**Product**
A driverless carrier (AGV) for warehouses. It drives under a container on a floor stand, lifts it on two lengthwise beams, carries it away and sets it down.

**Who needs it and why**
- Warehouses that move heavy containers by forklift through aisles shared with people.
- 40 vehicles a year, built to order. Middle price class: cost counts, but downtime counts more.

**Load and stand**
- Payload 1,000 kg, with its centre up to 100 mm off the middle and 500 mm above its base.
- Flat container bases, 1,200 mm across the vehicle and 800 mm along it.
- Stands are 1,050 mm wide inside and hold the base 750 mm above the floor.
- Lift travel 100 mm, in 8 s or less.

**Driving**
- 1.2 m/s laden; stop within 1.2 m.
- Length up to 1,650 mm; turn on the spot within a 1,700 mm circle.
- Level indoor concrete, with one corner up to 10 mm out of plane. Cardboard dust.
- No tape or reflectors in the building.

**Energy**
- An 8-hour shift on one battery, driving half the time.
- Existing 48 V chargers press two brushes against the vehicle's left side, 88 and 158 mm above the floor.
- Two people can also swap the battery without a hoist.

**Safety and service**
- ISO 3691-4; people walk in the same aisles.
- A stranded, laden vehicle can be lowered and pushed away without main power.
- Own mass up to 550 kg, for the goods lifts on site.
- A technician may kneel on top: 1,000 N on 100 x 100 mm.

**Open**
Processes, materials and suppliers.

# The design

**What the stand and the load ask for**

The vehicle must pass under 750 mm, lift 1,000 kg by 100 mm and stop it on grip alone. I plan the own mass at 400 kg, but adding up the pieces points to about 458 kg. I therefore size wheels and drives for 1,458 kg laden. A stop from 1.2 m/s at 1 m/s² takes 0.72 m and 1,458 N at the floor.

**Turning within 1,700 mm**

A steered front wheel with a fixed axle 500 mm behind the middle would turn about that axle. The nose, 650 mm ahead of the middle, would sweep a 2,300 mm circle. Two drive wheels on the middle line, run against each other, turn the body about its centre. The corner stop buttons reach furthest, for a circle of about 1,510 mm. Four twin-wheel castors carry the ends.

**Grip that grows with the payload**

Sprung drive wheels between fixed castors are the simple answer. At a usable friction of 0.3, the laden stop needs 1,458 / 0.3 = 4,860 N on them. The empty vehicle weighs only 4,490 N, so such springs would lift it off its castors.

Each drive wheel instead shares a rocker with a rear castor. The pivot lies 200 mm behind the wheel and 325 mm ahead of the castor. The front castors stand on an axle that swings about a lengthwise pin. The body thus rests on three pivots, and the floor's twist doesn't unload a wheel. The rockers take 535/735 of a centred weight and their wheels 325/525 of that, about 45%. The stop then needs a friction of about 0.23. With the load 100 mm ahead and to one side, the lighter wheel needs about 0.35, over the usable 0.3.

The axle swings ±1.5°, which is 620 x tan 1.5° = 16 mm between its castors. Rubber buffers end the swing there.

The rocker is 15 mm S355 plate. The wheel runs 65 mm outboard of it, so the pivot also takes a twisting moment. With the load 100 mm off both ways and the castor trailing outward, the worse 25 x 20 mm bush sees about 11 kN, or 22 MPa. PTFE-lined bushes suit that slow swing. The rockers' cheeks are reamed on one line after welding, because that line sets both wheels straight.

**Wheel drives**

A 2.4 Nm servo through a 25:1 hub reducer at 90% gives 54 Nm rated. The drives limit the peak to 100 Nm a wheel, which is 4.4 Nm at the motor when driving and 3.6 Nm when braking. Rolling at 2% of the weight takes about 14 Nm a wheel. Accelerating at 1 m/s² as well takes about 87 Nm, within the peak. At 1.2 m/s the motor turns at about 2,865 rpm of its 3,000. The worst wheel load is about 500 kg, on the ramp with the castors trailing back, against hub bearings rated for 600 kg.

**Lifting from a low body**

A scissor would have to fold into the space above the body. Arms 900 mm long that close to 60 mm need about 10 kN x 900/60 = 150 kN of thrust to start. Four screw jacks avoid that. Four separate motors would need four drives, and one lagging jack would tilt its beam. I use one motor, bevel boxes and link shafts, so all four screws turn together.

One shaft turn lifts 1 mm: a 6:1 worm on a 6 mm lead. The 3.2 Nm motor through 3:1 gives 9.6 Nm at the shafts. At 25% efficiency that is about 15 kN; I rate the lift at 14 kN, against just over 10 kN for payload and beams. At 1,000 rpm, 100 mm takes 6 s. The worst jack carries about 4 kN of its 10 kN. The screws lock themselves.

The front jacks stand above the battery, which leaves only 72 mm of height for each guide. Each 60 mm post therefore stands loosely on its nut, and the guide alone locates it. With the beams up, a 1 m/s² stop puts 250 N on each post, 126 mm above the upper bush. With 37 mm between bush centres, that bush sees about 1.1 kN, or 0.6 MPa.

Each beam is a 4 mm S355 channel, 106 mm wide and 51 mm deep. With the load 100 mm to one side it carries 6.4 kN over 780 mm, for about 120 MPa. It rocks on a ridge across each post, so its sag doesn't cock the post.

**Frame and skin at 40 a year**

A 20 mm steel base plate of the body's size would weigh about 180 kg. The rails and cross tubes, 50 x 50 x 3 S355, weigh about 21 kg. The difference would break the 550 kg limit. The rails see up to about 100 MPa at the rocker pivots, with the payload 100 mm off both ways.

Forty vehicles don't repay press tools. Sheet parts are laser-cut and folded, which asks for one thickness a part and straight bends. Posts, guides, rims and shafts are turned. The covers are 2 mm DC01 on a welded lattice. The 8 mm top plate has ribs 76 mm apart under the deck plates; a kneeling person puts about 110 MPa into the sheet.

**Battery, charging and a stranded vehicle**

The 48 V, 100 Ah battery weighs 43 kg. Two-stage runners draw it 880 mm, clear of the body, where two people lift it by its grips. Two copper strips in an acetal plate meet the charger's brushes. They are dead unless a charger feeds them.

A key switch and a brake release unit with its own backup supply free either the wheels or the lift motor. An 8 mm key through the rear service door then winds the load down: 300 motor turns for the full travel.

**Sensing, bought parts and cables**

Two 3D lidars find the way. Safety scanners at both ends, radar sensors at the sides and five stop buttons feed a safety controller. Motors, reducers, jacks, bevel boxes, castors, runners and all the electronics but one input and output board are bought units. Fans have filter guards, and two floor pans close the underside but for the wheels and castors.

Drives and fuses stand on one plate behind the lift reducer, controls on another in front. Cables cross between them on trays above the guarded cross shafts, and hang in loops to the rockers.

**Assembly and service**

Weld and ream the frame, then pin in rockers and axle. The battery drawer follows, then the lift gear from the middle outward, the electrical plates, and the top plate lowered over the posts. Covers, beams and floor pans come last. With the lower side panel off, a wheel comes out through its arch. With a pan off, its motor draws inward.

**Check against the brief**

- Payload and offset: balance met by calculation at rest, on the 1 m/s² ramp and at full drive torque. With the beams up and the load centred 100 mm behind the middle, the body leans back onto the rockers' rear buffers from about 1.8 m/s², and 150 Nm a wheel could give 1.9. The drives are therefore limited to 100 Nm a wheel. On a 0.1 m radius the two wheels then push with 2,000 N, which sets 1,458 kg off at 1.4 m/s² at most. Braking in reverse, rolling adds about 290 N, for 1.6 m/s². The limit must be tested before any vehicle is released to carry loads.
- Lift: met, 100 mm in about 6 s plus ramps, of 8 s. On a level floor the pads rise to 770 mm, 20 mm above the stand. A drive wheel 10 mm low takes about 10 mm of that at the base's corner.
- Stand: met; 678 mm high of 750 when lowered and 914 mm wide of 1,050. The 800 mm base lies within the 1,057 mm pads.
- Length 1,466 mm of 1,650 and circle about 1,510 mm of 1,700: met.
- Speed: met, 1.2 m/s.
- Stopping within 1.2 m: open. For the worst offset the ramp must come down to about 0.8 m/s², which takes 0.9 m and leaves 0.25 s to react; to be tested with real tyres, dust and reaction time.
- Floor 10 mm out of plane: met, 16 mm.
- Shift: about 3 kWh needed of 4.8 kWh; to be tested.
- Charger heights: met, with strips centred at 88 and 158 mm. Battery swap: 21.5 kg a person, from grips 290 mm above the floor; this low lift is to be assessed to ISO 11228-1.
- No tape or reflectors: lidar guidance, to be tested on site.
- Dust: filters and pans fitted; to be tested.
- Stranded vehicle: provided for; push force and winding effort to be tested.
- Own mass: about 458 kg estimated; to be weighed.
- Kneeling load: met, 110 MPa against DC01's lowest yield of 140 MPa.
- ISO 3691-4: to be validated.
- Price class: not costed; parts and labour must be priced before release.

**Limits that stay open**

- Starting the front castors over a 5 mm sill takes about 2 kN, which is all that 100 Nm a wheel gives, and a friction near 0.3, and more with the load forward. Sills need ramps; the buyer must say whether the routes and goods lifts have any.
- Pallets laid lengthwise are longer than the 1,057 mm pads and rest on the beams' end lips. Such loads stay barred until the lips are worked out for them.

design.py (build123d, millimetres) builds the pieces and their assembly, and ends with product, the parts list, where each made piece names the folder of its shop programs. Its other words: bodies: what moves as one, the first standing still; joins: how the copies of a body hold; joints: a tree, each at 0 in the pose drawn; stops: copies that meet at the end of a range; couples: gears, screws, belts and cables; rolls: how it runs on the floor; cables: drawn only; order: each copy with the way it comes from, and how far; show: about six seconds of the product at work; along: threaded on before the wire is fixed; carries: the load of its use; yearly: how many are made in a year; spec: the ratings, loads, sizes and flows of such a product; drives: what moves each axis; tools: tool points with their payload. Part 1 of 5:

FILE: design.py
"""Twin-beam lifting AGV for 1,000 kg. The touch panel is at -x (front), the battery hatch at -y (left)."""

import math

from build123d import *


# ---------------------------------------------------------------- sizes

# Body
HALF_L, HALF_W, CORNER = 650, 443, 78
SKIRT, BELT, BAND, EAVE, DECK = 25, 140, 502, 548, 600  # heights of the skin's seams and creases
LEAN = 46  # the shoulder leans in by this much
SKIN, SEAM = 2, 0.5  # cover sheet; each cover stops this short of its seam
SIDE_END, FRONT_END = HALF_L - CORNER, HALF_W - CORNER
DECK_L, DECK_W = HALF_L - LEAN, HALF_W - LEAN
CAP_SEAM, CAP_SIDE, CAP_KNEE, LIP_SEAM, DECK_CUT = 450, 468, 368, 380, 40
SKIRT_END, TAB_END, TAB_TOP = 471, 517, 230
VEE_TOP, VEE_FOOT, WAIST = 312, 108, 298  # the white vee of the side cover
STEP_TOP = 263
STEP_FOOT = STEP_TOP + WAIST - BELT
SADDLE_X, SADDLE_Y, SADDLE_EDGE, SADDLE_EAVE, SADDLE_TIP, SADDLE_LOW = 218, 110, 120, 101, 89, 510
RING_OD, RING_ID = 222, 177
LIGHT_H, LIGHT_FRONT, LIGHT_SIDE, LOW_LIGHT_SIDE, LIGHT_SLANT, LIGHT_SLOT = 24, 275, 400, 550, 21, 2.5

# Fittings in the skin
HATCH_X, HATCH_W, HATCH_LOW, HATCH_TOP = -326, 290, 90, 362
HATCH_FRONT, HATCH_REAR = HATCH_X - HATCH_W / 2, HATCH_X + HATCH_W / 2
HATCH_FLOAT = 2  # the hatch shifts so far each way under the handle, and is set to the wall's nuts before the handle is tightened
HANDLE_Z, HANDLE_W, HANDLE_H, GRIP_W, GRIP_H = 276, 124, 84, 78, 24
SWITCH_X, SWITCH_Z = (-474, -440), (329, 375)
CHARGE_X, CHARGE_Z, CHARGE_L, CHARGE_H, CHARGE_T = 341, 123, 218, 126, 15
STRIP_L, STRIP_W, STRIP_T, STRIP_OFF, RAMP, RAMP_ANGLE = 195, 36, 10, 35, 30, 15
STRIP_R, STRIP_PLAY = 4, 0.2
FAN, FAN_HOLES, FAN_HIGH, FAN_LOW = 80, 71.5, (256, 365), (87, 255)
PANEL_Y, PANEL_Z, PANEL_W, PANEL_H, PANEL_BODY = 140, 328, 150, 122, (124, 96)
SCANNER_Y, SCANNER_X, SCANNER_BACK, SCANNER_BAY, SCANNER_TOP = 87, -678, -622, 170, 230
GUARD_NOSE, GUARD_HALF, GUARD_CUT, GUARD_LOW, GUARD_TOP = -729, 80, 42, 175, 228
SHIELD_R, SHIELD_Z = 55, 120
ISOLATOR_Y, ISOLATOR_Z, ISOLATOR_W, ISOLATOR_H, ISOLATOR_BACK = -56, 352, 54, 80, -600
BUTTON_Y, BUTTON_Z, BUTTON_PITCH, STOP_Z, BUTTON_HOLE = -173, 245, 71, 358, 22.3
SOCKET_Y, SOCKET_Z, SOCKET_W, SOCKET_H = -110, 120, 36, 16
CAMERA_Z, CAMERA_W, CAMERA_H = 499, 34, 54
LIDAR_X, LIDAR_Z, NOTCH_HALF, NOTCH_LOW = 572, 543, 33, 572
EYE_Y, EYE_COLLAR = 280, 30
HOOD_HALF, HOOD_PATH = 80, [(-370, 603), (-396, 603), (-420, 633), (-456, 592)]
HOOD_LAMP_X, HOOD_LAMP_L, HOOD_LAMP_W, HOOD_LAMP_T, HOOD_CABLE_X = -13, 126, 24, 5, -60
HOOD_CABLE_HOLE_D = 16  # under the hood; the lamp's lead crosses the shoulder aslant and stays clear of the cut edge
DOOR_Y, DOOR_Z, DOOR_W, DOOR_H, RELEASE_Z = 143, 417, 334, 102, 400  # service door and key switch in the rear cover
ANTENNA_X, ANTENNA_Z, WHIP_Y, WHIP_Z, WHIP_END, SIDE_SENSOR_Z = 60, 585, -420, 619, 194, 578

# Frame
TUBE, TUBE_WALL, TUBE_R, PLATE, WALL, TOP_T, CAP_T, STOP_T = 50, 3, 5, 10, 3, 8, 15, 12
RAIL_Y, RAIL_TOP, END_X, MID_X, LEG_X = 320, 365, 543, 150, 250
RAIL_LOW, SEAT_TOP = RAIL_TOP - TUBE, RAIL_TOP + PLATE
STOP_LOW = RAIL_LOW - STOP_T
OUT_L, OUT_W = HALF_L - SKIN, HALF_W - SKIN  # outside of the lattice walls
IN_L, IN_W = OUT_L - WALL, OUT_W - WALL
WALL_LOW, WALL_TOP = 28, 540
TOP = DECK - SKIN
TOP_LOW = TOP - TOP_T
TOP_L, TOP_W, TOP_CUT = 598, 393, 66
TOP_RIB, DECK_SLOT, SADDLE_SLOT, LEDGE = 18, 76, 66, 20  # the deck's sheets lie on ribs, and every seam on a ledge, so that a person may kneel on them
SPINE_HALF, SPINE_FRONT, PAN_TOP, PAN_T, PAN_TAB = 40, -430, 36, 1.5, 30
BAY_W, BAY_FLOOR, BAY_LIP, SLIDE_T, SLIDE_W = 216, 82, 108, 8, 126
RUNNER_L, RUNNER_H, RUNNER_T, RUNNER_Z, RUNNER_STAGE = 850, 53, 19, 155, 440  # two stages draw the battery clear of the body
RUNNER_SHIM, RUNNER_SLOT = 3, 2  # the welded bay is wider than the drawer by a shim pack at each rear screw, and the runners shift each way in slots
TRAY_W, TRAY_LOW, TRAY_LIP = BAY_W - 2 * RUNNER_T, BAY_FLOOR + SLIDE_T + 1, RUNNER_Z + 20
BATTERY_W, BATTERY_H, BATTERY_FOOT, BATTERY_Y, PLUG_Z = 160, 213, 5, (-320, 380), 160

# Running gear
WHEEL_D, WHEEL_W, RIM_D, HUB_D, RIM_BOLTS_D, RIM_Z = 200, 65, 170, 120, 142, 25
AXLE_Z = WHEEL_D / 2
ROCKER_T, ROCKER_HEAD, ROCKER_SWING, PIVOT_X, PIVOT_Z = 15, 76, 2, 200, 250
PILOT_D, REDUCER_BOLTS_D, MOTOR_Z = 100, 128, -24
AXLE_TUBE, AXLE_WALL, AXLE_R, AXLE_HALF, AXLE_SWING = 60, 4, 8, 310, 1.5
PIN_D, PIN_L, BUSH_D, BUSH_L, BUSH_FLANGE_D, BUSH_FLANGE_T = 25, 118, 28, 20, 35, 1.5  # ISO 3547 flanged bush 25 x 28
BOSS_D, BOSS_L, BOSS_FLANGE_D, BOSS_BOLTS_D = 42, 80, 78, 60
SHIM_RING_T, END_PLAY, CHEEK_T, CHEEK_W, CHEEK_NOSE = 1, 0.1, 15, 100, 25  # the shim rings are picked to suit the welded cheeks
CHEEK_IN = BOSS_L / 2 + BUSH_FLANGE_T + END_PLAY + SHIM_RING_T
CASTOR_X, CASTOR_D, CASTOR_W, CASTOR_GAP, CASTOR_H, CASTOR_TRAIL = (-535, 525), 100, 30, 2, 140, 50  # twin wheels
CASTOR_PLATE, CASTOR_HOLES = (110, 135), (80, 105)
BUFFER_X, AXLE_BUFFER_Y, BUFFER_D, BUFFER_H, BUFFER_STUD = (60, CASTOR_X[1]), 215, 30, 17, 10  # a rocker's rear one stands over its castor
MOTOR_SQUARE, MOTOR_PILOT, MOTOR_BOLTS_D, MOTOR_SHAFT, WHEEL_MOTOR_L, LIFT_MOTOR_L = 80, 70, 90, 19, 170, 190  # 80 servo flange
WHEEL_RATIO = 25

# Beams and posts
POST_X, POST_D, COLLAR_D, COLLAR_HOLE = 390, 60, 92, 96
BEAM_W, BEAM_T, BEAM_LOW, BEAM_TOP, BEAM_END, PAD_T, PAD_W, LIP_RISE = 106, 4, 615, 666, 529, 4, 102, 12
POST_TOP = BEAM_TOP - BEAM_T - PLATE
# A beam rocks on a ridge across each post, under two shoulder screws that leave it play: neither its sag nor a seat's tilt from welding cocks a post in its guide
RIDGE_W, RIDGE_H, SHOULDER_D, SHOULDER_L, SHOULDER_HEAD, SEAT_FLOAT = 4, 1.5, 8, 12, 14, 1

# Lift gear
STROKE, OVERRUN, LEAD, WORM_RATIO, LIFT_RATIO = 100, 3, 6, 6, 3  # the hard stops lie OVERRUN beyond each end of the stroke
WORM_OFF, WORM_H, JACK_H, NUT_FLANGE, NUT_D, NUT_L, NUT_FLOAT = 40, 42, 70, 10, 38, 40, 1.5
NUT_FLANGE_D, NUT_BOLTS_D = 100, 80
SHAFT_Y, SHAFT_Z = RAIL_Y - WORM_OFF, SEAT_TOP + WORM_H
SHAFT_D, STUB, SHAFT_GAP, COUPLING_L, COUPLING_D, LEAD_IN = 16, 72, 10, 66, 40, 0.8
KEY_W, KEY_L, KEY_IN, KEY_DEPTH = 5, 22, 14, 3  # DIN 6885 key for a 16 shaft
SIDE_SHAFT_L, CROSS_SHAFT_L = POST_X - 2 * (STUB + SHAFT_GAP), SHAFT_Y - 2 * (STUB + SHAFT_GAP)
BOX_HALF, BOX_BOLTS, BOX_BASE, LIFT_MOTOR_X = 42, 104, 12, 75
POST_LOW = SEAT_TOP + JACK_H + OVERRUN + NUT_FLANGE
POST_BORE, POST_BOLTS_D, POST_FLATS, POST_LIP, KEEPER_T, KEEPER_LIFT = 35, 47, 48, 5, 12, 0.3
GUIDE_LOW, GUIDE_TOP, GUIDE_D, GUIDE_BORE = POST_LOW + STROKE + OVERRUN + KEEPER_T + 1, 646, 80, 65
GUIDE_FLANGE_D, GUIDE_FLANGE_T, GUIDE_BOLTS_D, GUIDE_BUSH_L, WIPER_D, WIPER_H = 128, 12, 108, 30, 70, 5
WIPER_LOW = GUIDE_TOP - WIPER_H
SENSOR_D, SENSOR_L, SENSOR_GAP, SENSOR_SLOT = 18, 40, 2.5, 4  # M18 x 1 barrel: two nuts set its gap, and a slot its height
LIMIT_Y, LIMIT_Z = -386, (POST_LOW - NUT_FLANGE - 1, POST_LOW + STROKE + 1)  # set to trip 1 beyond the stroke

# Electrics
PLATE_X, PLATE_HALF = (128, 565), 225  # the power plate lies behind the lift reducer, the control plate in front of it
UNIT_PLATE_T = 4
UNIT_Z = RAIL_TOP + UNIT_PLATE_T
BOARD_L, BOARD_W, BOARD_T, BOARD_AT, STANDOFF_D, STANDOFF_L = 200, 110, 1.6, (-320, -160), 4.2, 12
BOARD_Z = RAIL_TOP + STANDOFF_L
BOARD_HOLES = [(x, y) for x in (-BOARD_L / 2 + 6, 0, BOARD_L / 2 - 6) for y in (-BOARD_W / 2 + 6, BOARD_W / 2 - 6)]
PORT_PITCH, PORT_H, EAR = 20, 8, 12
PORT_ROWS = {-40: ("button 1", "button 2", "lamp 1", "fan 1", "lamp 7", "fan 2", "lamp 5", "lamp 6", "ring lamp"),
             40: ("supply", "bus", "lamp 2", "lamp 3", "fan 3", "fan 4", "lamp 4", "lamp 8", "sounder")}
BOARD_PORTS = {name: (PORT_PITCH * (k - 4), y) for y, row in PORT_ROWS.items() for k, name in enumerate(row)}
# Units on the two plates: length, width, height, rows of plugs, plugs in a row, and where each stands
POWER_UNITS = {
    "Servo drive": (150, 50, 110, 1, 5, [(258, y) for y in (79, 137, 195)]),
    "Converter": (150, 60, 60, 1, 4, [(434, 125)]),
    "Brake chopper": (150, 50, 60, 1, 2, [(434, 192)]),
    "Brake release unit": (150, 50, 70, 1, 7, [(434, 60)]),
    "Charge diode": (90, 50, 50, 1, 3, [(228, -79)]),
    "Precharge unit": (90, 50, 50, 1, 3, [(228, -137)]),
    "Voltage relay": (90, 36, 50, 1, 3, [(228, -195)]),
    "Contactor": (64, 50, 70, 2, 3, [(335, y) for y in (-79, -137, -195)]),
    "Fuse holder": (80, 36, 40, 1, 2, [(462, -62)]),  # the fuses stand nearest to the service door
    "Charge fuse": (80, 36, 40, 1, 3, [(462, -104)]),
    "Control fuse": (50, 24, 30, 1, 2, [(476, -140)]),
    "Power block": (110, 50, 40, 2, 5, [(450, -190)]),
}
CONTROL_UNITS = {
    "Computer": (170, 130, 55, 1, 7, [(-410, 150)]),
    "Safety controller": (220, 70, 90, 3, 11, [(-400, -40)]),
    "Ethernet switch": (150, 44, 80, 1, 7, [(-410, 40)]),
    "Wireless client": (70, 56, 34, 1, 2, [(-240, 190)]),
    "Remote receiver": (60, 48, 30, 1, 2, [(-240, 120)]),
    "Terminal strip": (100, 36, 44, 1, 5, [(-250, 50)]),
    "Sounder": (50, 50, 40, 1, 1, [(-230, -40)]),
}
UNITS = POWER_UNITS | CONTROL_UNITS

# Metric screws
PITCH = {3: 0.5, 4: 0.7, 5: 0.8, 6: 1, 8: 1.25, 10: 1.5, 12: 1.75}
FINE_PITCH = {SENSOR_D: 1}
CLEAR = {3: 3.4, 4: 4.5, 5: 5.5, 6: 6.6, 8: 9, 10: 11, 12: 13.5}
SUNK_CLEAR = {3: 4, 4: 5, 5: 6, 6: 7, 8: 9}
CAP_HEAD = {3: (5.5, 2.5), 4: (7, 3), 5: (8.5, 4), 6: (10, 5), 8: (13, 6), 10: (16, 8)}  # head, key
CLINCH_HOLE, CLINCH_BODY = {4: 5.4, 5: 6.4}, {4: 7.9, 5: 8.7}  # self-clinching nuts, where the sheet is thinner than the screw
SMALL_KEY = {3: 2, 4: 2.5, 5: 3, 6: 4, 8: 5}

# ---------------------------------------------------------------- patterns and places

UP, DOWN, FRONT, REAR, LEFT, RIGHT = (0, 0, 1), (0, 0, -1), (-1, 0, 0), (1, 0, 0), (0, -1, 0), (0, 1, 0)
HERE, ABOUT = Location(), Rot(0, 0, 180)
BOTH = [HERE, ABOUT]
CUT = Mode.SUBTRACT


def at(point, way=UP):
    """A place whose z points along way; on a wall its y points up."""
    across = Vector(UP).cross(Vector(way))
    return Location(Plane(point, x_dir=across if across.length > 1e-6 else REAR, z_dir=way))


def within(parents, places, lift=0):
    return [parent * place * Pos(0, 0, lift) for parent in parents for place in places]


def grid(w, h, z=0, way=UP):
    return [at((x, y, z), way) for x in sorted({-w / 2, w / 2}) for y in sorted({-h / 2, h / 2})]


def circle(d, count, z=0, way=UP, start=0):
    turns = [math.radians(start + 360 * k / count) for k in range(count)]
    return [at((d / 2 * math.cos(t), d / 2 * math.sin(t), z), way) for t in turns]


def on_left(points, y=HALF_W):
    return [at((x, -y, z), LEFT) for x, z in points]


def on_front(points, x=HALF_L):
    return [at((-x, y, z), FRONT) for y, z in points]


def on_deck(points, z=DECK):
    return [at((x, y, z)) for x, y in points]


def on_corner(side, z, along=0):
    return at((-HALF_L + CORNER / 2, side * (HALF_W - CORNER / 2), z), (-1, side, 0)) * Pos(along, 0, 0)


def shoulder(z):
    """How far the shoulder has leant in at height z."""
    return LEAN * (z - EAVE) / (DECK - EAVE)


def on_shoulder(x, z):
    return at((x, -HALF_W + shoulder(z), z), (0, EAVE - DECK, LEAN))


def on_facet(side):
    middle = (-HALF_L + CORNER / 2 + LEAN / 4, side * (HALF_W - CORNER / 2 - LEAN / 4), (EAVE + DECK) / 2)
    return at(middle, (EAVE - DECK, side * (DECK - EAVE), LEAN))


def flipped(points):
    return [(-a, b) for a, b in points]


def paired(points):
    return points + flipped(points)


# Cover screws, on each cover as it sits at the front or on the left
CAP_SCREWS = on_front(paired([(238, 524)])) + on_deck([(-480, 0)])
SIDE_COVER_SCREWS = on_left([(-156, 430), (0, 430), (190, 430), (0, 308)]) + on_deck(paired([(363, -387)]))
DECK_SCREWS = on_deck([(-POST_X + x, side * (RAIL_Y + y)) for side in (-1, 1) for x, y in ((-38, -38), (38, -38), (38, 38))])
SADDLE_SCREWS = grid(362, 208, DECK) + grid(0, 414, DECK) + circle(284, 6, DECK, start=30) + within(BOTH, on_left(paired([(80, 519)])))
DISC_SCREWS = circle(142, 6, DECK, start=30)
END_COVER_SCREWS = on_front(paired([(20, 447), (20, 295), (312, 447), (312, 295), (312, 165)]) + [(-18, 165)])
END_COVER_SCREWS += [on_corner(side, z, along) for side in (-1, 1) for z in (235, 447) for along in (-40, 40)]
SKIRT_SCREWS = on_front(paired([(22, 108), (65, 80), (215, 80), (340, 108)]) + [(-179, 108)])
SKIRT_SCREWS += on_left([(-495, 55), (-495, 116)]) + within([ABOUT], on_left([(495, 55), (495, 116)]))
SOCKET_SKIRT_SCREWS = on_front([(-46, 101), (-135, 101)])
HATCH_PANEL_SCREWS = on_left([(-495, 430), (-495, 162), (-270, 430)])
FAN_PANEL_SPOTS = [(188, 335), (270, 430), (352, 222), (495, 162), (495, 430)]
LEFT_PANEL_SCREWS = on_left([(-447, 52), (-156, 52), (-156, 321), (0, 288), (190, 288), (190, 52), (321, 222)])
RIGHT_PANEL_SCREWS = on_left(paired([(447, 52), (190, 52), (190, 288), (321, 222)]) + [(0, 288)])
HATCH_SCREWS = within(on_left([(HATCH_X, (HATCH_LOW + HATCH_TOP) / 2)], OUT_W + WALL), grid(222, 222))
WHITE_SCREWS = within(BOTH, CAP_SCREWS + SIDE_COVER_SCREWS)
BLUE_SCREWS = within(BOTH, END_COVER_SCREWS + on_left(FAN_PANEL_SPOTS)) + HATCH_PANEL_SCREWS + within([ABOUT], on_left(flipped(FAN_PANEL_SPOTS)))
BLACK_SCREWS = within(BOTH, SKIRT_SCREWS) + SOCKET_SKIRT_SCREWS + LEFT_PANEL_SCREWS + within([ABOUT], RIGHT_PANEL_SCREWS)
BRIGHT_SCREWS = within(BOTH, DECK_SCREWS) + SADDLE_SCREWS + DISC_SCREWS
COVER_SCREWS = WHITE_SCREWS + BLUE_SCREWS + BLACK_SCREWS + BRIGHT_SCREWS

# Fittings: where each sits, and its screws in its own coordinates
TOUCH_PANEL, = on_front([(PANEL_Y, PANEL_Z)])
PANEL_HOLES = grid(138, 110, 0, DOWN)
BUTTONS = on_front([(BUTTON_Y - k * BUTTON_PITCH, BUTTON_Z) for k in (-1, 0, 1)])
DOOR, RELEASE = on_front([(DOOR_Y, DOOR_Z), (BUTTON_Y, RELEASE_Z)])  # as the rear cover sits at the front
DOOR_SWITCH, = on_front([(26, 385)], OUT_L)
DOOR_SCREWS = within([DOOR], grid(DOOR_W - 20, DOOR_H - 26, SKIN))
CRANK_HOLE, = on_front([(0, SHAFT_Z)])  # in line with the lift motor's tail
CORNER_STOPS = [on_facet(side) for side in (-1, 1)]
STOPS = within(BOTH, CORNER_STOPS) + on_front([(BUTTON_Y, STOP_Z)])
CAMERA, SOCKET = on_front([(0, CAMERA_Z), (SOCKET_Y, SOCKET_Z)], IN_L)
CAMERA_HOLES, SOCKET_HOLES, SWITCH_HOLES = grid(64, 0, WALL), grid(54, 0, WALL), grid(0, 78, WALL)  # countersunk under the covers
LUG = 6
HATCH_SWITCH, = on_left([(sum(SWITCH_X) / 2, sum(SWITCH_Z) / 2 + 8)], IN_W)
SCANNER, = on_front([(SCANNER_Y, 200)], -SCANNER_BACK)
SCANNER_HOLES = grid(100, 26, 0, DOWN)
GUARD_HOLES = [at((side * (GUARD_HALF - WALL), 2, 36), (side, 0, 0)) for side in (-1, 1)]
SCANNER_BRACKET_SCREWS = within([SCANNER], grid(200, 32, OUT_L + SCANNER_BACK))
ISOLATOR, = on_front([(ISOLATOR_Y, ISOLATOR_Z)], -ISOLATOR_BACK)
ISOLATOR_HOLES, ISOLATOR_STUDS = grid(0, 60, 0, DOWN), grid(18, 22)
ISOLATOR_BRACKET_SCREWS = within([ISOLATOR], grid(108, 40, OUT_L + ISOLATOR_BACK))
SHIELD_SCREWS = on_front([(SCANNER_Y + y, SHIELD_Z - 16) for y in (-25, 25)], HALF_L + WALL)
LAMPS = within([HERE], [on_corner(-1, BAND - LIGHT_H / 2), on_corner(1, BAND - LIGHT_H / 2), on_corner(1, BELT - LIGHT_H / 2)], -SKIN - WALL)
HOOD_SCREWS = on_deck(paired([(55, -380)]), DECK + WALL)
(HOOD_Y0, HOOD_Z0), (HOOD_Y1, HOOD_Z1) = HOOD_PATH[1:3]  # the hood's rising leg
HOOD_LAMP = at((HOOD_LAMP_X, (HOOD_Y0 + HOOD_Y1) / 2, (HOOD_Z0 + HOOD_Z1) / 2), (0, HOOD_Z0 - HOOD_Z1, HOOD_Y1 - HOOD_Y0)) * Pos(0, 0, WALL)
HOOD_LAMP_PLUG = at((HOOD_LAMP * Pos(HOOD_CABLE_X - HOOD_LAMP_X, 0, HOOD_LAMP_T)).position, DOWN)
HOOD_CABLE_HOLE = on_shoulder(HOOD_CABLE_X, 580)
ANTENNA, SIDE_SENSOR = on_shoulder(ANTENNA_X, ANTENNA_Z), on_shoulder(0, SIDE_SENSOR_Z)
FANS = on_left([FAN_LOW, FAN_HIGH]) + within([ABOUT], on_left(paired([FAN_HIGH])))
FAN_SCREWS = grid(FAN_HOLES, FAN_HOLES, 0, DOWN)
HANDLE, = on_left([(HATCH_X, HANDLE_Z)], OUT_W + WALL)
HANDLE_HOLES = grid(104, 70, 4)
CHARGER, = on_left([(CHARGE_X, CHARGE_Z)])
CHARGER_SEAT = 7
CHARGER_HOLES = [at((x, 0, CHARGER_SEAT)) for x in (-92, 0, 92)]
STRIP_HOLES = [at((x, 0, STRIP_T)) for x in (-58, 36)]
STRIPS = [turn * Pos(0, STRIP_OFF, CHARGE_T - STRIP_T) for turn in BOTH]
LIDAR = Pos(-LIDAR_X, 0, LIDAR_Z)
LIDAR_HOLES = grid(48, 36, 0, DOWN)
LIDAR_BRACKET_SCREWS = within([Pos(-LIDAR_X, 0, TOP)], grid(28, 130))
EYES = on_deck([(x, y) for x in (-END_X, END_X) for y in (-EYE_Y, EYE_Y)], TOP)
BATTERY_PLUG = at((HATCH_X, IN_W, PLUG_Z), LEFT)
PLUG_HOLES, PLUG_PINS, SIGNAL_PINS = grid(104, 0, -WALL, DOWN), grid(24, 0), grid(0, 14)
BATTERY_STUDS = [Pos(HATCH_X + x, y, TRAY_LOW) for x in (-68, 68) for y in (BATTERY_Y[0] - 12, BATTERY_Y[1] + 12)]
SLIDE_SCREWS = [at((HATCH_X + x, -400, BAY_FLOOR + SLIDE_T)) for x in (-40, 40)]
RUNNERS = [at((HATCH_X, RUNNER_L - IN_W, RUNNER_Z), LEFT) * turn * Pos(-BAY_W / 2, 0, 0) for turn in BOTH]  # x points off the bay's wall, z out of the hatch
RUNNER_WALL_HOLES = [at((0, 0, z), FRONT) for z in (15, 280, 560, 815)]
RUNNER_TRAY_HOLES = [at((RUNNER_T, 0, z), REAR) for z in (40, 270, 510, 740)]
RUNNER_WALL_SCREWS, RUNNER_TRAY_SCREWS = within(RUNNERS[:1], RUNNER_WALL_HOLES, WALL), within(RUNNERS, RUNNER_TRAY_HOLES, WALL)
RUNNER_SHIMS = [at(place.position, REAR) for place in within(RUNNERS[1:], RUNNER_WALL_HOLES)]

# Frame and mechanism
LEGS = [Pos(x, y, 0) for x in (-END_X, END_X) for y in (-EYE_Y, EYE_Y)] + [Pos(x, y, 0) for x in (-LEG_X, LEG_X) for y in (-RAIL_Y, RAIL_Y)]
CAP_HOLES = grid(0, 80, TOP)
PAN_TABS = [Pos(x, PAN_TAB / 2 - IN_W, PAN_TOP) for x in (-360, -160, 160, 360)] + [Pos(end * (IN_L - PAN_TAB / 2), -100, PAN_TOP) for end in (-1, 1)]
SPINE_HOLES = [Pos(x, -SPINE_HALF / 2, PAN_TOP) for x in range(-405, 406, 270)]
PAN_SCREWS = within(PAN_TABS + SPINE_HOLES, [Rot(180, 0, 0)], PAN_T)
ROCKERS = [Pos(0, y, 0) for y in (-RAIL_Y, RAIL_Y)]
DRIVES = [turn * at((0, -RAIL_Y - ROCKER_T / 2, AXLE_Z), LEFT) for turn in BOTH]
PIVOTS = [at((PIVOT_X, side * RAIL_Y, PIVOT_Z), (0, -side, 0)) for side in (-1, 1)] + [at((CASTOR_X[0], 0, PIVOT_Z), REAR)]  # rockers, then the axle; z points inboard
PIVOT_ENDS = within(PIVOTS, [HERE, Rot(0, 180, 0)])
BOSS_HOLES = circle(BOSS_BOLTS_D, 4, ROCKER_T / 2 + PLATE, start=45)
CHEEK_HOLE = at((0, -CHEEK_NOSE, CHEEK_T / 2), LEFT)
PIN_SCREW = Pos(0, 0, CHEEK_IN) * CHEEK_HOLE  # goes up through the inner cheek into the pin, and keeps it from turning and wandering
BUFFERS = [Pos(x, 0, STOP_LOW) for x in BUFFER_X]
AXLE_BUFFERS = [Pos(-END_X, y, STOP_LOW) for y in (-AXLE_BUFFER_Y, AXLE_BUFFER_Y)]
REDUCER_HOLES = circle(REDUCER_BOLTS_D, 6, 0, DOWN)
RIM_HOLES = circle(RIM_BOLTS_D, 8, RIM_Z)
MOTOR_HOLES = circle(MOTOR_BOLTS_D, 4, 0, DOWN, 45)
WHEEL_MOTORS = within(DRIVES, [HERE], MOTOR_Z)
INPUT_SCREW = at((0, 17, 29), RIGHT)  # locks a reducer's input hub on the motor's key
CASTORS = [Pos(x, side * y, 0) for x, y in zip(CASTOR_X, (AXLE_HALF, RAIL_Y)) for side in (-1, 1)]
TWINS = grid(0, CASTOR_W + CASTOR_GAP)
CASTOR_BOLTS = grid(*CASTOR_HOLES, CASTOR_H - PLATE, DOWN)
JACKS = [turn * Pos(x, -RAIL_Y, SEAT_TOP) for turn in BOTH for x in (-POST_X, POST_X)]  # left front, left rear, right rear, right front
POSTS = within(JACKS, [HERE], -SEAT_TOP)
JACK_BOLTS = [at((x, y, PLATE)) for x in (-52, 52) for y in (-38, 72)]
LIFT_REDUCER = Pos(0, 0, SEAT_TOP)
BEVEL_BOXES = [turn * Pos(0, -SHAFT_Y, SEAT_TOP) * Rot(0, 0, 90) for turn in BOTH]
BOX_HOLES = grid(BOX_BOLTS, BOX_BOLTS, BOX_BASE)
LIFT_FLANGE = at((LIFT_MOTOR_X, 0, WORM_H), FRONT)
SIDE_SHAFTS = [turn * Pos(x / 2, -SHAFT_Y, SHAFT_Z) for turn in BOTH for x in (-POST_X, POST_X)]
CROSS_SHAFTS = [turn * Pos(0, -SHAFT_Y / 2, SHAFT_Z) * Rot(0, 0, 90) for turn in BOTH]
SHAFT_ENDS = [shaft * Pos(end * length / 2, 0, 0) * Rot(0, 0, 90 - 90 * end)
              for shafts, length in ((SIDE_SHAFTS, SIDE_SHAFT_L), (CROSS_SHAFTS, CROSS_SHAFT_L)) for shaft in shafts for end in (-1, 1)]  # x points off the end
SHAFT_GUARD_H = WORM_H + COUPLING_D / 2 + 4
SHAFT_GUARDS, SHAFT_GUARD_HOLES = [turn * Pos(0, -SHAFT_Y / 2, SEAT_TOP) for turn in BOTH], grid(114, 110, WALL)
COUPLING_SCREWS = [at((x, 0, COUPLING_D / 2)) for x in (-KEY_IN, SHAFT_GAP + KEY_IN)]
# A post stands on its nut's flange, with NUT_FLOAT of room all round, and its guide alone locates it. A forked keeper, screwed to the flange, lies in two
# slots of its foot: it keeps the nut from turning and the beam from lifting. With two keepers off, through the side wall's windows, a beam lifts off with its posts
KEEPER_SCREWS = grid(NUT_BOLTS_D, 0, POST_LOW + KEEPER_T)
POST_BOLTS = grid(POST_BOLTS_D, 0, POST_TOP - RIDGE_H)
GUIDE_BOLTS = circle(GUIDE_BOLTS_D, 4, TOP)
BEAMS = [turn * Pos(0, -RAIL_Y, 0) for turn in BOTH]
LIMITS = [at((POST_X, -RAIL_Y - NUT_FLANGE_D / 2 - SENSOR_GAP, z), RIGHT) for z in LIMIT_Z]  # their faces; nothing but the nut's flange comes within 10
LIMIT_SEATS = [at((POST_X, LIMIT_Y, z), RIGHT) for z in LIMIT_Z]
LIMIT_FOOT_HOLES = [at((x, -92, WALL)) for x in (-16, 16)]
CONTROL_STUDS, POWER_STUDS = [[Pos(x, y, RAIL_TOP) for x in tubes for y in (-200, 200)] for tubes in ((-END_X, -MID_X), (MID_X, END_X))]
CABLE_TRAY_Z, CABLE_TRAY_W, CABLE_TRAY_L = SHAFT_GUARD_H + WALL, 84, 330
CABLE_TRAYS = [Pos(guard.position) for guard in SHAFT_GUARDS]
TRAY_SCREWS = grid(56, 0, CABLE_TRAY_Z + SKIN)


def spots(name):
    return [Pos(x, y, UNIT_Z) for x, y in UNITS[name][-1]]


POWER_SCREWS, CONTROL_SCREWS = [[screw for name, (length, *_) in units.items() for screw in within(spots(name), grid(length + EAR, 0, WALL))]
                                for units in (POWER_UNITS, CONTROL_UNITS)]
STANDOFFS = [Pos(BOARD_AT[0] + x, BOARD_AT[1] + y, RAIL_TOP) for x, y in BOARD_HOLES]

# ---------------------------------------------------------------- features, for use inside BuildPart


def prism(plane, points, depth, mode=Mode.ADD, r=0):
    with BuildSketch(Plane(plane) if isinstance(plane, Location) else plane, mode=Mode.PRIVATE) as outline:
        Polygon(*points, align=None)
        if r:
            fillet(outline.vertices(), r)
    way = (Plane(plane) if isinstance(plane, Location) else plane).z_dir
    extrude(outline.sketch, depth, dir=way, mode=mode)


def pads(places, w, h, z0, z1, mode=Mode.ADD, r=0):
    """A rectangle of w x h at each place, from z0 to z1 along the place's z."""
    with BuildSketch(*[Plane(place).offset(z0) for place in places], mode=Mode.PRIVATE) as outline:
        RectangleRounded(w, h, r) if r else Rectangle(w, h)
    extrude(outline.sketch, z1 - z0, mode=mode)


def slots(places, length, width, z0, z1, mode=CUT):
    """A round-ended slot along each place's x."""
    with BuildSketch(*[Plane(place).offset(z0) for place in places], mode=Mode.PRIVATE) as outline:
        SlotOverall(length, width)
    extrude(outline.sketch, z1 - z0, mode=mode)


def rods(places, d, z0, z1, mode=Mode.ADD):
    with Locations(*within([HERE], places, z0)):
        Cylinder(d / 2, z1 - z0, align=(Align.CENTER, Align.CENTER, Align.MIN), mode=mode)


def holes(places, d, depth):
    rods(places, d, -depth, 0, CUT)


def sunk_head(size):
    return 2.24 * size + 0.08


def countersinks(places, size, depth):
    """Holes for ISO 10642 screws whose heads lie flush at the places."""
    head, d = sunk_head(size), SUNK_CLEAR[size]
    holes(places, d, depth)
    with Locations(*places):
        Cone(d / 2, head / 2, (head - d) / 2, align=(Align.CENTER, Align.CENTER, Align.MAX), mode=CUT)


def block(x0, x1, y0, y1, z0, z1, mode=Mode.ADD, r=0):
    pads([Pos((x0 + x1) / 2, (y0 + y1) / 2, 0)], abs(x1 - x0), abs(y1 - y0), z0, z1, mode, r)


def windows(plane, spans, depth, r=10):
    """Round-cornered windows (u0, u1, v0, v1) from a plane inward."""
    with BuildSketch(plane, mode=Mode.PRIVATE) as outline:
        for u0, u1, v0, v1 in spans:
            with Locations(((u0 + u1) / 2, (v0 + v1) / 2)):
                RectangleRounded(abs(u1 - u0), abs(v1 - v0), r)
    extrude(outline.sketch, -depth, mode=CUT)


def spun(profile, mode=Mode.ADD, place=HERE):
    """A body of revolution about a place's z, from (radius, z) points."""
    with BuildSketch(Plane(place * Location(Plane.XZ)), mode=Mode.PRIVATE) as section:
        Polygon(*profile, align=None)
    revolve(section.sketch, place.z_axis, mode=mode)


def hexagon(across, z0, z1, mode=Mode.ADD):
    with BuildSketch(Plane.XY.offset(z0), mode=Mode.PRIVATE) as outline:
        RegularPolygon(across / 2, 6, major_radius=False)
    extrude(outline.sketch, z1 - z0, mode=mode)


def facing(places, way):
    return [place for place in places if place.z_axis.direction.dot(Vector(way).normalized()) > 0.99]


def folded(walls, out, t, r=None, seam=0):
    """Sheet metal from the sharp-cornered outlines of its walls on one face of the sheet; out points off that face of the first wall.

    Each wall is bent, with inside radius r, from the first earlier wall that shares an edge with it. Other shared edges stay open as corner seams,
    free edges are set back by seam, and a bend that ends within an edge gets a relief.
    """
    r = r or t
    walls = [[Vector(p) for p in wall] for wall in walls]
    sides = lambda wall: list(zip(wall, wall[1:] + wall[:1]))
    same = lambda e, f: (e[0] - f[1]).length + (e[1] - f[0]).length < 1e-6
    normal = lambda wall: sum((a.cross(b) for a, b in sides(wall)), Vector()).normalized()
    if normal(walls[0]).dot(Vector(out)) < 0:
        walls[0].reverse()
    parent = {}
    for k, wall in list(enumerate(walls))[1:]:
        parent[k] = next(j for j in range(k) if any(same(e, f) or same(e[::-1], f) for e in sides(wall) for f in sides(walls[j])))
        if not any(same(e, f) for e in sides(wall) for f in sides(walls[parent[k]])):
            wall.reverse()
    normals = [normal(wall) for wall in walls]

    def edge_of(k, edge):
        """Direction, inward direction, set-back, and the wall that is bent from this edge with the bend's angle."""
        way = (edge[1] - edge[0]).normalized()
        inward = normals[k].cross(way)
        for j, other in enumerate(walls):
            if any(same(edge, f) for f in sides(other)):
                angle = math.atan2(normals[k].cross(normals[j]).dot(way), normals[k].dot(normals[j]))
                if parent.get(k) == j or parent.get(j) == k:
                    return way, inward, (r + t * (angle > 0)) * abs(math.tan(angle / 2)), (j, angle)
                return way, inward, t * abs(math.tan(angle / 2)) + 0.2, None
        return way, inward, seam, None

    solids, tangents = [], {}
    for k, wall in enumerate(walls):
        edges, corners = [edge_of(k, edge) for edge in sides(wall)], []
        for p, (u, m, a, bent), (_, n, b, _) in zip(wall, edges[-1:] + edges, edges):
            c = m.dot(n)
            if c < 0.9999:
                corners.append([p + (m * (a - b * c) + n * (b - a * c)) / (1 - c * c)])
            else:
                first, last, deep = p - u * t * (not bent), p + u * t * bool(bent), m * (max(a, b) + t)
                corners.append([first + m * a, first + deep, last + deep, last + m * b])
        solids.append(Solid.extrude(Face(Wire.make_polygon([p for corner in corners for p in corner])), -normals[k] * t))
        for i, (way, _, _, bent) in enumerate(edges):
            if bent:
                key = tuple(round(v, 3) for v in wall[i] + wall[(i + 1) % len(wall)])
                tangents.setdefault(key, []).append((k, way, bent[1], corners[i][-1], corners[(i + 1) % len(wall)][0]))
    for (k, way, angle, a, b), (_, _, _, c, d) in tangents.values():
        a, b, n = a + way * max((d - a).dot(way), 0), b + way * min((c - b).dot(way), 0), normals[k]
        axis = Axis(a - n * (r + t) if angle > 0 else a + n * r, way if angle > 0 else -way)
        solids.append(Solid.revolve(Face(Wire.make_polygon([a, b, b - n * t, a - n * t])), abs(math.degrees(angle)), axis))
    add(solids[0].fuse(*solids[1:]).clean() if solids[1:] else solids[0])


def strip(path, place, half, t, out, r=None):
    """Sheet of one width, bent along a path of (y, z) points in a place's coordinates; its x runs along the bends."""
    point = lambda x, p: (place * Pos(x, *p)).position
    folded([[point(-half, a), point(half, a), point(half, b), point(-half, b)] for a, b in zip(path, path[1:])], out, t, r)


# ---------------------------------------------------------------- skin


def left_wall(points, y=HALF_W):
    return [(x, -y, z) for x, z in points]


def front_wall(points, x=HALF_L):
    return [(-x, y, z) for y, z in points]


def across(wall, side):
    """A wall of the left side, on the left (-1) or mirrored to the right (1)."""
    return [(x, -side * y, z) for x, y, z in wall]


def corner_wall(z0, z1, *splits):
    return [(-HALF_L, -FRONT_END, z1), (-HALF_L, -FRONT_END, z0), *left_wall([(-SIDE_END, z) for z in (z0, *splits, z1)])]


def saddle_at(y):
    return SADDLE_EDGE + (SADDLE_X - SADDLE_EDGE) * (DECK_W - y) / (DECK_W - SADDLE_Y)


def camera_opening(place, z0, z1):
    pads([place], CAMERA_W + 1, CAMERA_H + 1, z0, z1, CUT, CAMERA_W / 2 + 0.49)


def isolator_opening(place):
    w, h, cut = ISOLATOR_W / 2, ISOLATOR_H / 2, 13
    prism(place, [(-w, -h), (w - cut, -h), (w, cut - h), (w, h - cut), (w - cut, h), (-w, h)], -SKIN - WALL, CUT, 1.5)


def fan_opening(place):
    holes([place], FAN - 5, SKIN)
    holes(within([place], grid(FAN_HOLES, FAN_HOLES)), CLEAR[4], SKIN)


def make_end_cap():
    low = -HALF_L + shoulder(NOTCH_LOW)
    top = [(-CAP_SEAM, -CAP_KNEE, DECK), (-CAP_SIDE, -DECK_W, DECK), (-SIDE_END, -DECK_W, DECK), (-DECK_L, -FRONT_END, DECK),
           (-DECK_L, -NOTCH_HALF, DECK), (-LIDAR_X - 12, -18, DECK)]
    brow = [(low, -NOTCH_HALF, NOTCH_LOW), top[4], top[3], (-HALF_L, -FRONT_END, EAVE)]
    facet = [top[3], top[2], (-SIDE_END, -HALF_W, EAVE), brow[3]]
    cheek = [top[2], top[1], *left_wall([(-CAP_SIDE, EAVE), (-SIDE_END, EAVE)])]
    cheek_band = left_wall([(-CAP_SIDE, EAVE), (-SIDE_END, EAVE), (-SIDE_END, BAND), (-CAP_SIDE, BAND)])
    with BuildPart() as cap:
        folded([top + across(top, 1)[::-1], brow + across(brow, 1)[::-1], *[across(wall, side) for wall in (facet, cheek) for side in (-1, 1)],
                front_wall([(-FRONT_END, EAVE), (FRONT_END, EAVE), (FRONT_END, BAND), (-FRONT_END, BAND)]),
                *[across(wall, side) for wall in (corner_wall(BAND, EAVE), cheek_band) for side in (-1, 1)]], UP, SKIN, seam=SEAM)
        holes(on_deck([(-LIDAR_X, 0)]), 52, SKIN)
        camera_opening(CAMERA, 0, SKIN + WALL)
        holes(CORNER_STOPS, BUTTON_HOLE, SKIN)
        rods(EYES[:2], EYE_COLLAR + 1, 0, SKIN, CUT)
        countersinks(CAP_SCREWS, 3, SKIN)
    return cap.part


def make_deck_plate():
    half = [(-CAP_SEAM, DECK_CUT - LIP_SEAM, DECK), (DECK_CUT - CAP_SEAM, -LIP_SEAM, DECK), (-saddle_at(LIP_SEAM), -LIP_SEAM, DECK), (-SADDLE_X, -SADDLE_Y, DECK)]
    with BuildPart() as plate:
        folded([half + across(half, 1)[::-1]], UP, SKIN, seam=SEAM)
        holes(on_deck([(-POST_X, -RAIL_Y), (-POST_X, RAIL_Y)]), COLLAR_HOLE, SKIN)
        countersinks(DECK_SCREWS, 3, SKIN)
    return plate.part


def make_saddle():
    half = [(-SADDLE_X, -SADDLE_Y, DECK), (-SADDLE_EDGE, -DECK_W, DECK), (SADDLE_EDGE, -DECK_W, DECK), (SADDLE_X, -SADDLE_Y, DECK)]
    flap = left_wall([(SADDLE_EAVE, EAVE), (-SADDLE_EAVE, EAVE), (-SADDLE_TIP, SADDLE_LOW), (SADDLE_TIP, SADDLE_LOW)])
    with BuildPart() as saddle:
        folded([half + across(half, 1)[::-1], *[across(wall, side) for wall in (half[1:3] + flap[:2], flap) for side in (-1, 1)]], UP, SKIN, seam=SEAM)
        holes(on_deck([(0, 0)]), RING_OD + SEAM, SKIN)
        holes(within(BOTH, [SIDE_SENSOR]), 12.5, SKIN)
        holes(within(BOTH, [ANTENNA]), 8.5, SKIN)
        holes(within(BOTH, [HOOD_CABLE_HOLE]), HOOD_CABLE_HOLE_D, SKIN)
        holes(within(BOTH, HOOD_SCREWS, -WALL), CLEAR[4], SKIN)
        countersinks(SADDLE_SCREWS, 3, SKIN)
    return saddle.part


def make_light_ring():
    with BuildPart() as ring:
        rods([HERE], RING_OD, TOP, DECK)
        rods([HERE], RING_ID, TOP, DECK, CUT)
    return ring.part


def make_centre_disc():
    with BuildPart() as disc:
        rods([HERE], RING_ID - SEAM, TOP, DECK)
        countersinks(DISC_SCREWS, 3, SKIN)
    return disc.part


def make_side_cover():
    half = [(VEE_FOOT, WAIST), (VEE_TOP, BAND), (CAP_SIDE, BAND), (CAP_SIDE, EAVE), (SADDLE_EAVE, EAVE), (SADDLE_TIP, SADDLE_LOW)]
    slope = [*left_wall(half[3:5]), (SADDLE_EDGE, -DECK_W, DECK), (CAP_SIDE, -DECK_W, DECK)]
    lip = [*slope[2:], (CAP_SEAM, -CAP_KNEE, DECK), (CAP_SEAM, DECK_CUT - LIP_SEAM, DECK), (CAP_SEAM - DECK_CUT, -LIP_SEAM, DECK), (saddle_at(LIP_SEAM), -LIP_SEAM, DECK)]
    with BuildPart() as cover:
        folded([left_wall(half + flipped(half)[::-1]), *[[(end * x, y, z) for x, y, z in wall] for wall in (slope, lip) for end in (-1, 1)]], LEFT, SKIN, seam=SEAM)
        countersinks(SIDE_COVER_SCREWS, 3, SKIN)
    return cover.part

def end_cover(front):
    top, bay = BAND - LIGHT_H, (SCANNER_Y - SCANNER_BAY / 2, SCANNER_Y + SCANNER_BAY / 2)
    half = [(FRONT_END, BELT), (FRONT_END, top), (LIGHT_FRONT + LIGHT_SLANT, top), (LIGHT_FRONT, BAND)]
    face = front_wall(half + flipped(half)[::-1] + [(bay[0], BELT), (bay[0], SCANNER_TOP), (bay[1], SCANNER_TOP), (bay[1], BELT)])
    tab = left_wall([(-SIDE_END, BELT), (-TAB_END, BELT), (-TAB_END, TAB_TOP), (-SIDE_END, TAB_TOP)])
    left = [corner_wall(BELT, top, TAB_TOP), tab] if front else [corner_wall(BELT, top)]
    with BuildPart() as cover:
        folded([face, across(corner_wall(BELT, top), 1), *left], FRONT, SKIN, seam=SEAM)
        camera_opening(CAMERA, 0, SKIN + WALL)
        if front:
            pads([TOUCH_PANEL], PANEL_BODY[0] + 1, PANEL_BODY[1] + 1, -SKIN, 0, CUT, 2)
            holes(within([TOUCH_PANEL], PANEL_HOLES, SKIN), CLEAR[3], SKIN)
            holes(BUTTONS + STOPS[-1:], BUTTON_HOLE, SKIN)
            isolator_opening(*on_front([(ISOLATOR_Y, ISOLATOR_Z)]))
        else:
            pads([DOOR * Pos(-25, 0, 0)], 234, DOOR_H - 20, -SKIN, 0, CUT, 8)
            holes([CRANK_HOLE], 20, SKIN)
            rods([DOOR_SWITCH], SENSOR_D + 6, 0, SKIN, CUT)
            holes(within([HERE], DOOR_SCREWS, -SKIN), CLEAR[4], SKIN)
            holes([RELEASE], BUTTON_HOLE, SKIN)
        countersinks(END_COVER_SCREWS, 3, SKIN)
    return cover.part


def make_front_cover():
    return end_cover(True)


def make_rear_cover():
    return end_cover(False)


def make_service_door():  # over the fuses and the way to the lift motor's tail
    with BuildPart() as door:
        pads([DOOR], DOOR_W, DOOR_H, 0, SKIN, r=6)
        holes(DOOR_SCREWS, CLEAR[4], SKIN)
    return door.part


def skirt(front):
    low = BELT - LIGHT_H
    face = front_wall([(-FRONT_END, SKIRT), (FRONT_END, SKIRT), (FRONT_END, low), (LIGHT_FRONT + LIGHT_SLANT, low), (LIGHT_FRONT, BELT), (-FRONT_END, BELT)])
    left = left_wall([(-SIDE_END, SKIRT), (-SKIRT_END, SKIRT), (-SKIRT_END, BELT), (-SIDE_END, BELT)])
    right = left[:3] + left_wall([(-LOW_LIGHT_SIDE, BELT), (LIGHT_SLANT - LOW_LIGHT_SIDE, low), (-SIDE_END, low)])
    with BuildPart() as cover:
        folded([face, corner_wall(SKIRT, BELT), across(corner_wall(SKIRT, low), 1), left, across(right, 1)], FRONT, SKIN, seam=SEAM)
        if front:
            pads([SOCKET], SOCKET_W + 2, SOCKET_H + 2, 0, SKIN + WALL, CUT, 1.5)
            countersinks(SOCKET_SKIRT_SCREWS, 3, SKIN)
        holes(within([HERE], SHIELD_SCREWS, -WALL), CLEAR[4], SKIN)
        countersinks(SKIRT_SCREWS, 3, SKIN)
    return cover.part


def make_front_skirt():
    return skirt(True)


def make_rear_skirt():
    return skirt(False)


PANEL_END = SIDE_END - 1  # leaves room for the end cover's corner
PANEL_TOP = [(PANEL_END, BAND - LIGHT_H), (LIGHT_SIDE - LIGHT_SLANT, BAND - LIGHT_H), (LIGHT_SIDE, BAND), (VEE_TOP, BAND)]
HATCH_CORNER = (HATCH_REAR, BAND - VEE_TOP - HATCH_REAR)  # where the vee passes over the hatch


def make_hatch_panel():
    (x0, x1), (z0, z1) = SWITCH_X, SWITCH_Z
    outline = [*flipped(PANEL_TOP), HATCH_CORNER, (HATCH_REAR, HATCH_TOP), (x1, HATCH_TOP), (x1, z1), (x0, z1), (x0, z0), (HATCH_FRONT, z0),
               (HATCH_FRONT, BELT), (-TAB_END, BELT), (-TAB_END, TAB_TOP), (-PANEL_END, TAB_TOP)]
    with BuildPart() as panel:
        folded([left_wall(outline)], LEFT, SKIN, seam=SEAM)
        countersinks(HATCH_PANEL_SCREWS, 3, SKIN)
    return panel.part


def make_fan_panel():
    with BuildPart() as panel:
        folded([left_wall([*PANEL_TOP, (VEE_FOOT, WAIST), (STEP_TOP, WAIST), (STEP_FOOT, BELT), (PANEL_END, BELT)])], LEFT, SKIN, seam=SEAM)
        fan_opening(FANS[1])
        countersinks(on_left(FAN_PANEL_SPOTS), 3, SKIN)
    return panel.part


def make_mirrored_fan_panel():
    with BuildPart() as panel:
        add(mirror(make_fan_panel(), Plane.YZ, mode=Mode.PRIVATE))
    return panel.part


LOWER_PANEL_END = [(SKIRT_END, SKIRT), (SKIRT_END, BELT), (STEP_FOOT, BELT), (STEP_TOP, WAIST)]
# Each strip has a fixing screw and a terminal screw. That one draws a contact pin against the copper itself, so no plastic creeps in the path of the current.
# The pins plug into sockets in the wall: the plate comes off from outside, and the cables stay where they are
STRIP_SCREWS = within(STRIPS, STRIP_HOLES)
FIXING_HOLES, LIVE_HOLES = STRIP_SCREWS[::3], STRIP_SCREWS[1:3]
TERMINALS, FIXINGS, LIVE_TERMINALS = [within([CHARGER], places) for places in (STRIP_SCREWS, FIXING_HOLES, LIVE_HOLES)]
TERMINAL_HOLE, NUT_HOLE, CONTACT_D, CONTACT_L, CONTACT_SOCKET_L = 26, 13, 10, 30, 32
CONTACT_SOCKETS = on_left([(place.position.X, place.position.Z) for place in LIVE_TERMINALS], IN_W)


def make_left_lower_panel():
    s0, s1 = HATCH_X - SLIDE_W / 2, HATCH_X + SLIDE_W / 2
    outline = [*LOWER_PANEL_END, (-VEE_FOOT, WAIST), HATCH_CORNER, (HATCH_REAR, HATCH_LOW), (s1, HATCH_LOW), (s1, BAY_FLOOR), (s0, BAY_FLOOR),
               (s0, HATCH_LOW), (-SKIRT_END, HATCH_LOW), (-SKIRT_END, SKIRT)]
    with BuildPart() as panel:
        folded([left_wall(outline)], LEFT, SKIN, seam=SEAM)
        fan_opening(FANS[0])
        holes(within([HERE], TERMINALS, -CHARGE_T), TERMINAL_HOLE, SKIN)
        holes(within([CHARGER], CHARGER_HOLES, -CHARGER_SEAT), CLEAR[5], SKIN)
        countersinks(LEFT_PANEL_SCREWS, 3, SKIN)
    return panel.part


def make_right_lower_panel():
    with BuildPart() as panel:
        folded([left_wall(LOWER_PANEL_END + flipped(LOWER_PANEL_END)[::-1])], LEFT, SKIN, seam=SEAM)
        countersinks(RIGHT_PANEL_SCREWS, 3, SKIN)
    return panel.part


def corner_light(side, top, reach):
    """Two amber bands round a front corner, joined at the end of their longer leg."""
    low, high = top - LIGHT_H + LIGHT_SLOT, top
    slant = LIGHT_SLANT * (high - low) / LIGHT_H
    nose = front_wall([(-FRONT_END, high), (-FRONT_END, low), (-LIGHT_FRONT - slant, low), (-LIGHT_FRONT, high)])
    tail = left_wall([(-SIDE_END, high), (-SIDE_END, low), (slant - reach, low), (-reach, high)])
    middle, long_tail = (low + high) / 2, SIDE_END - reach > FRONT_END - LIGHT_FRONT
    with BuildPart() as light:
        folded([across(wall, side) for wall in (corner_wall(low, high), nose, tail)], (-1, side, 0), SKIN, seam=SEAM)
        block(-HALF_L, -reach + (slant / 2 - 6 if long_tail else slant), side * (LIGHT_FRONT + (0 if long_tail else slant / 2 + 6)), side * HALF_W,
              middle - LIGHT_SLOT / 2, middle + LIGHT_SLOT / 2, CUT)
    return light.part


def make_left_light():
    return corner_light(-1, BAND, LIGHT_SIDE)


def make_right_light():
    return corner_light(1, BAND, LIGHT_SIDE)


def make_low_light():
    return corner_light(1, BELT, LOW_LIGHT_SIDE)


def make_hatch():
    with BuildPart() as hatch:
        pads(on_left([(HATCH_X, (HATCH_LOW + HATCH_TOP) / 2)], OUT_W), HATCH_W - 2 * SEAM, HATCH_TOP - HATCH_LOW - 2 * SEAM, 0, WALL, r=2)
        pads([HANDLE], GRIP_W + 9 + 2 * HATCH_FLOAT, GRIP_H + 19 + 2 * HATCH_FLOAT, -WALL, 0, CUT, 3)
        holes(within([HANDLE], HANDLE_HOLES, -4), 5 + 2 * HATCH_FLOAT, WALL)
        holes(HATCH_SCREWS, 6.5, WALL)
    return hatch.part


def make_hood():
    with BuildPart() as hood:
        strip(HOOD_PATH, HERE, HOOD_HALF, WALL, UP)
        tips = hood.edges().filter_by(lambda e: abs(e.length - WALL) < 0.01).sort_by(Axis.Y)
        fillet(tips[:2], 25)
        holes(HOOD_SCREWS, CLEAR[4], WALL)
    return hood.part


def make_scanner_guard():
    left, back = SCANNER_Y - GUARD_HALF, -IN_L + 5
    plan = [(back, left), (GUARD_NOSE + GUARD_CUT, left), (GUARD_NOSE, left + GUARD_CUT)]
    plan += [(x, 2 * SCANNER_Y - y) for x, y in plan[::-1]]
    apron = lambda k: [(*plan[k], GUARD_TOP), (*plan[k + 1], GUARD_TOP), (*plan[k + 1], GUARD_LOW), (*plan[k], GUARD_LOW)]
    with BuildPart() as guard:
        folded([apron(2), [(*p, GUARD_TOP) for p in plan], apron(1), apron(3), apron(0), apron(4)], FRONT, WALL)
        pads(on_front([(SCANNER_Y, 198)], -GUARD_NOSE), 42, 24, -WALL, 0, CUT, 1.5)
        holes(within([SCANNER], GUARD_HOLES, WALL), CLEAR[5], WALL)
    return guard.part


def make_scanner_shield():
    face = -HALF_L - WALL
    half = math.sqrt(SHIELD_R ** 2 - (face - WALL - SCANNER_X) ** 2)
    with BuildPart() as shield:
        strip([(SHIELD_Z - 26, WALL), (SHIELD_Z - WALL, WALL), (SHIELD_Z - WALL, 2 * WALL + 10)], *on_front([(SCANNER_Y, 0)]), half, WALL, FRONT)
        with BuildSketch(Plane.XY.offset(SHIELD_Z - WALL)):
            with Locations((SCANNER_X, SCANNER_Y)):
                Circle(SHIELD_R)
            with Locations((face - WALL, SCANNER_Y)):
                Rectangle(SHIELD_R, 2 * SHIELD_R, align=(Align.MIN, Align.CENTER), mode=CUT)
        extrude(amount=WALL)
        countersinks(SHIELD_SCREWS, 4, WALL)
    return shield.part


def ramps(top, half):
    """Cuts the lead-in for the charger's brushes at both ends."""
    start, end = CHARGE_L / 2 - RAMP, CHARGE_L / 2 + 1
    for way in (-1, 1):
        prism(Plane.XZ.offset(-half), [(way * start, top), (way * end, top), (way * end, top - (end - start) * math.tan(math.radians(RAMP_ANGLE)))], 2 * half, CUT)


def make_charging_plate():
    with BuildPart() as plate:
        pads([HERE], CHARGE_L, CHARGE_H, 0, CHARGE_T, r=5)
        pads(STRIPS, STRIP_L + 2 * STRIP_PLAY, STRIP_W + 2 * STRIP_PLAY, 0, STRIP_T, CUT, STRIP_R + STRIP_PLAY)
        ramps(CHARGE_T, CHARGE_H)
        holes(FIXING_HOLES, CLEAR[6], CHARGE_T)
        holes(LIVE_HOLES, NUT_HOLE, CHARGE_T)
        holes(CHARGER_HOLES, CLEAR[5], CHARGER_SEAT)
        rods(CHARGER_HOLES, 10, 0, CHARGE_T, CUT)
    return plate.part


def make_charging_strip():
    with BuildPart() as bar:
        pads([HERE], STRIP_L, STRIP_W, 0, STRIP_T, r=STRIP_R)
        ramps(STRIP_T, STRIP_W)
        countersinks(STRIP_HOLES, 6, STRIP_T)
    return bar.part
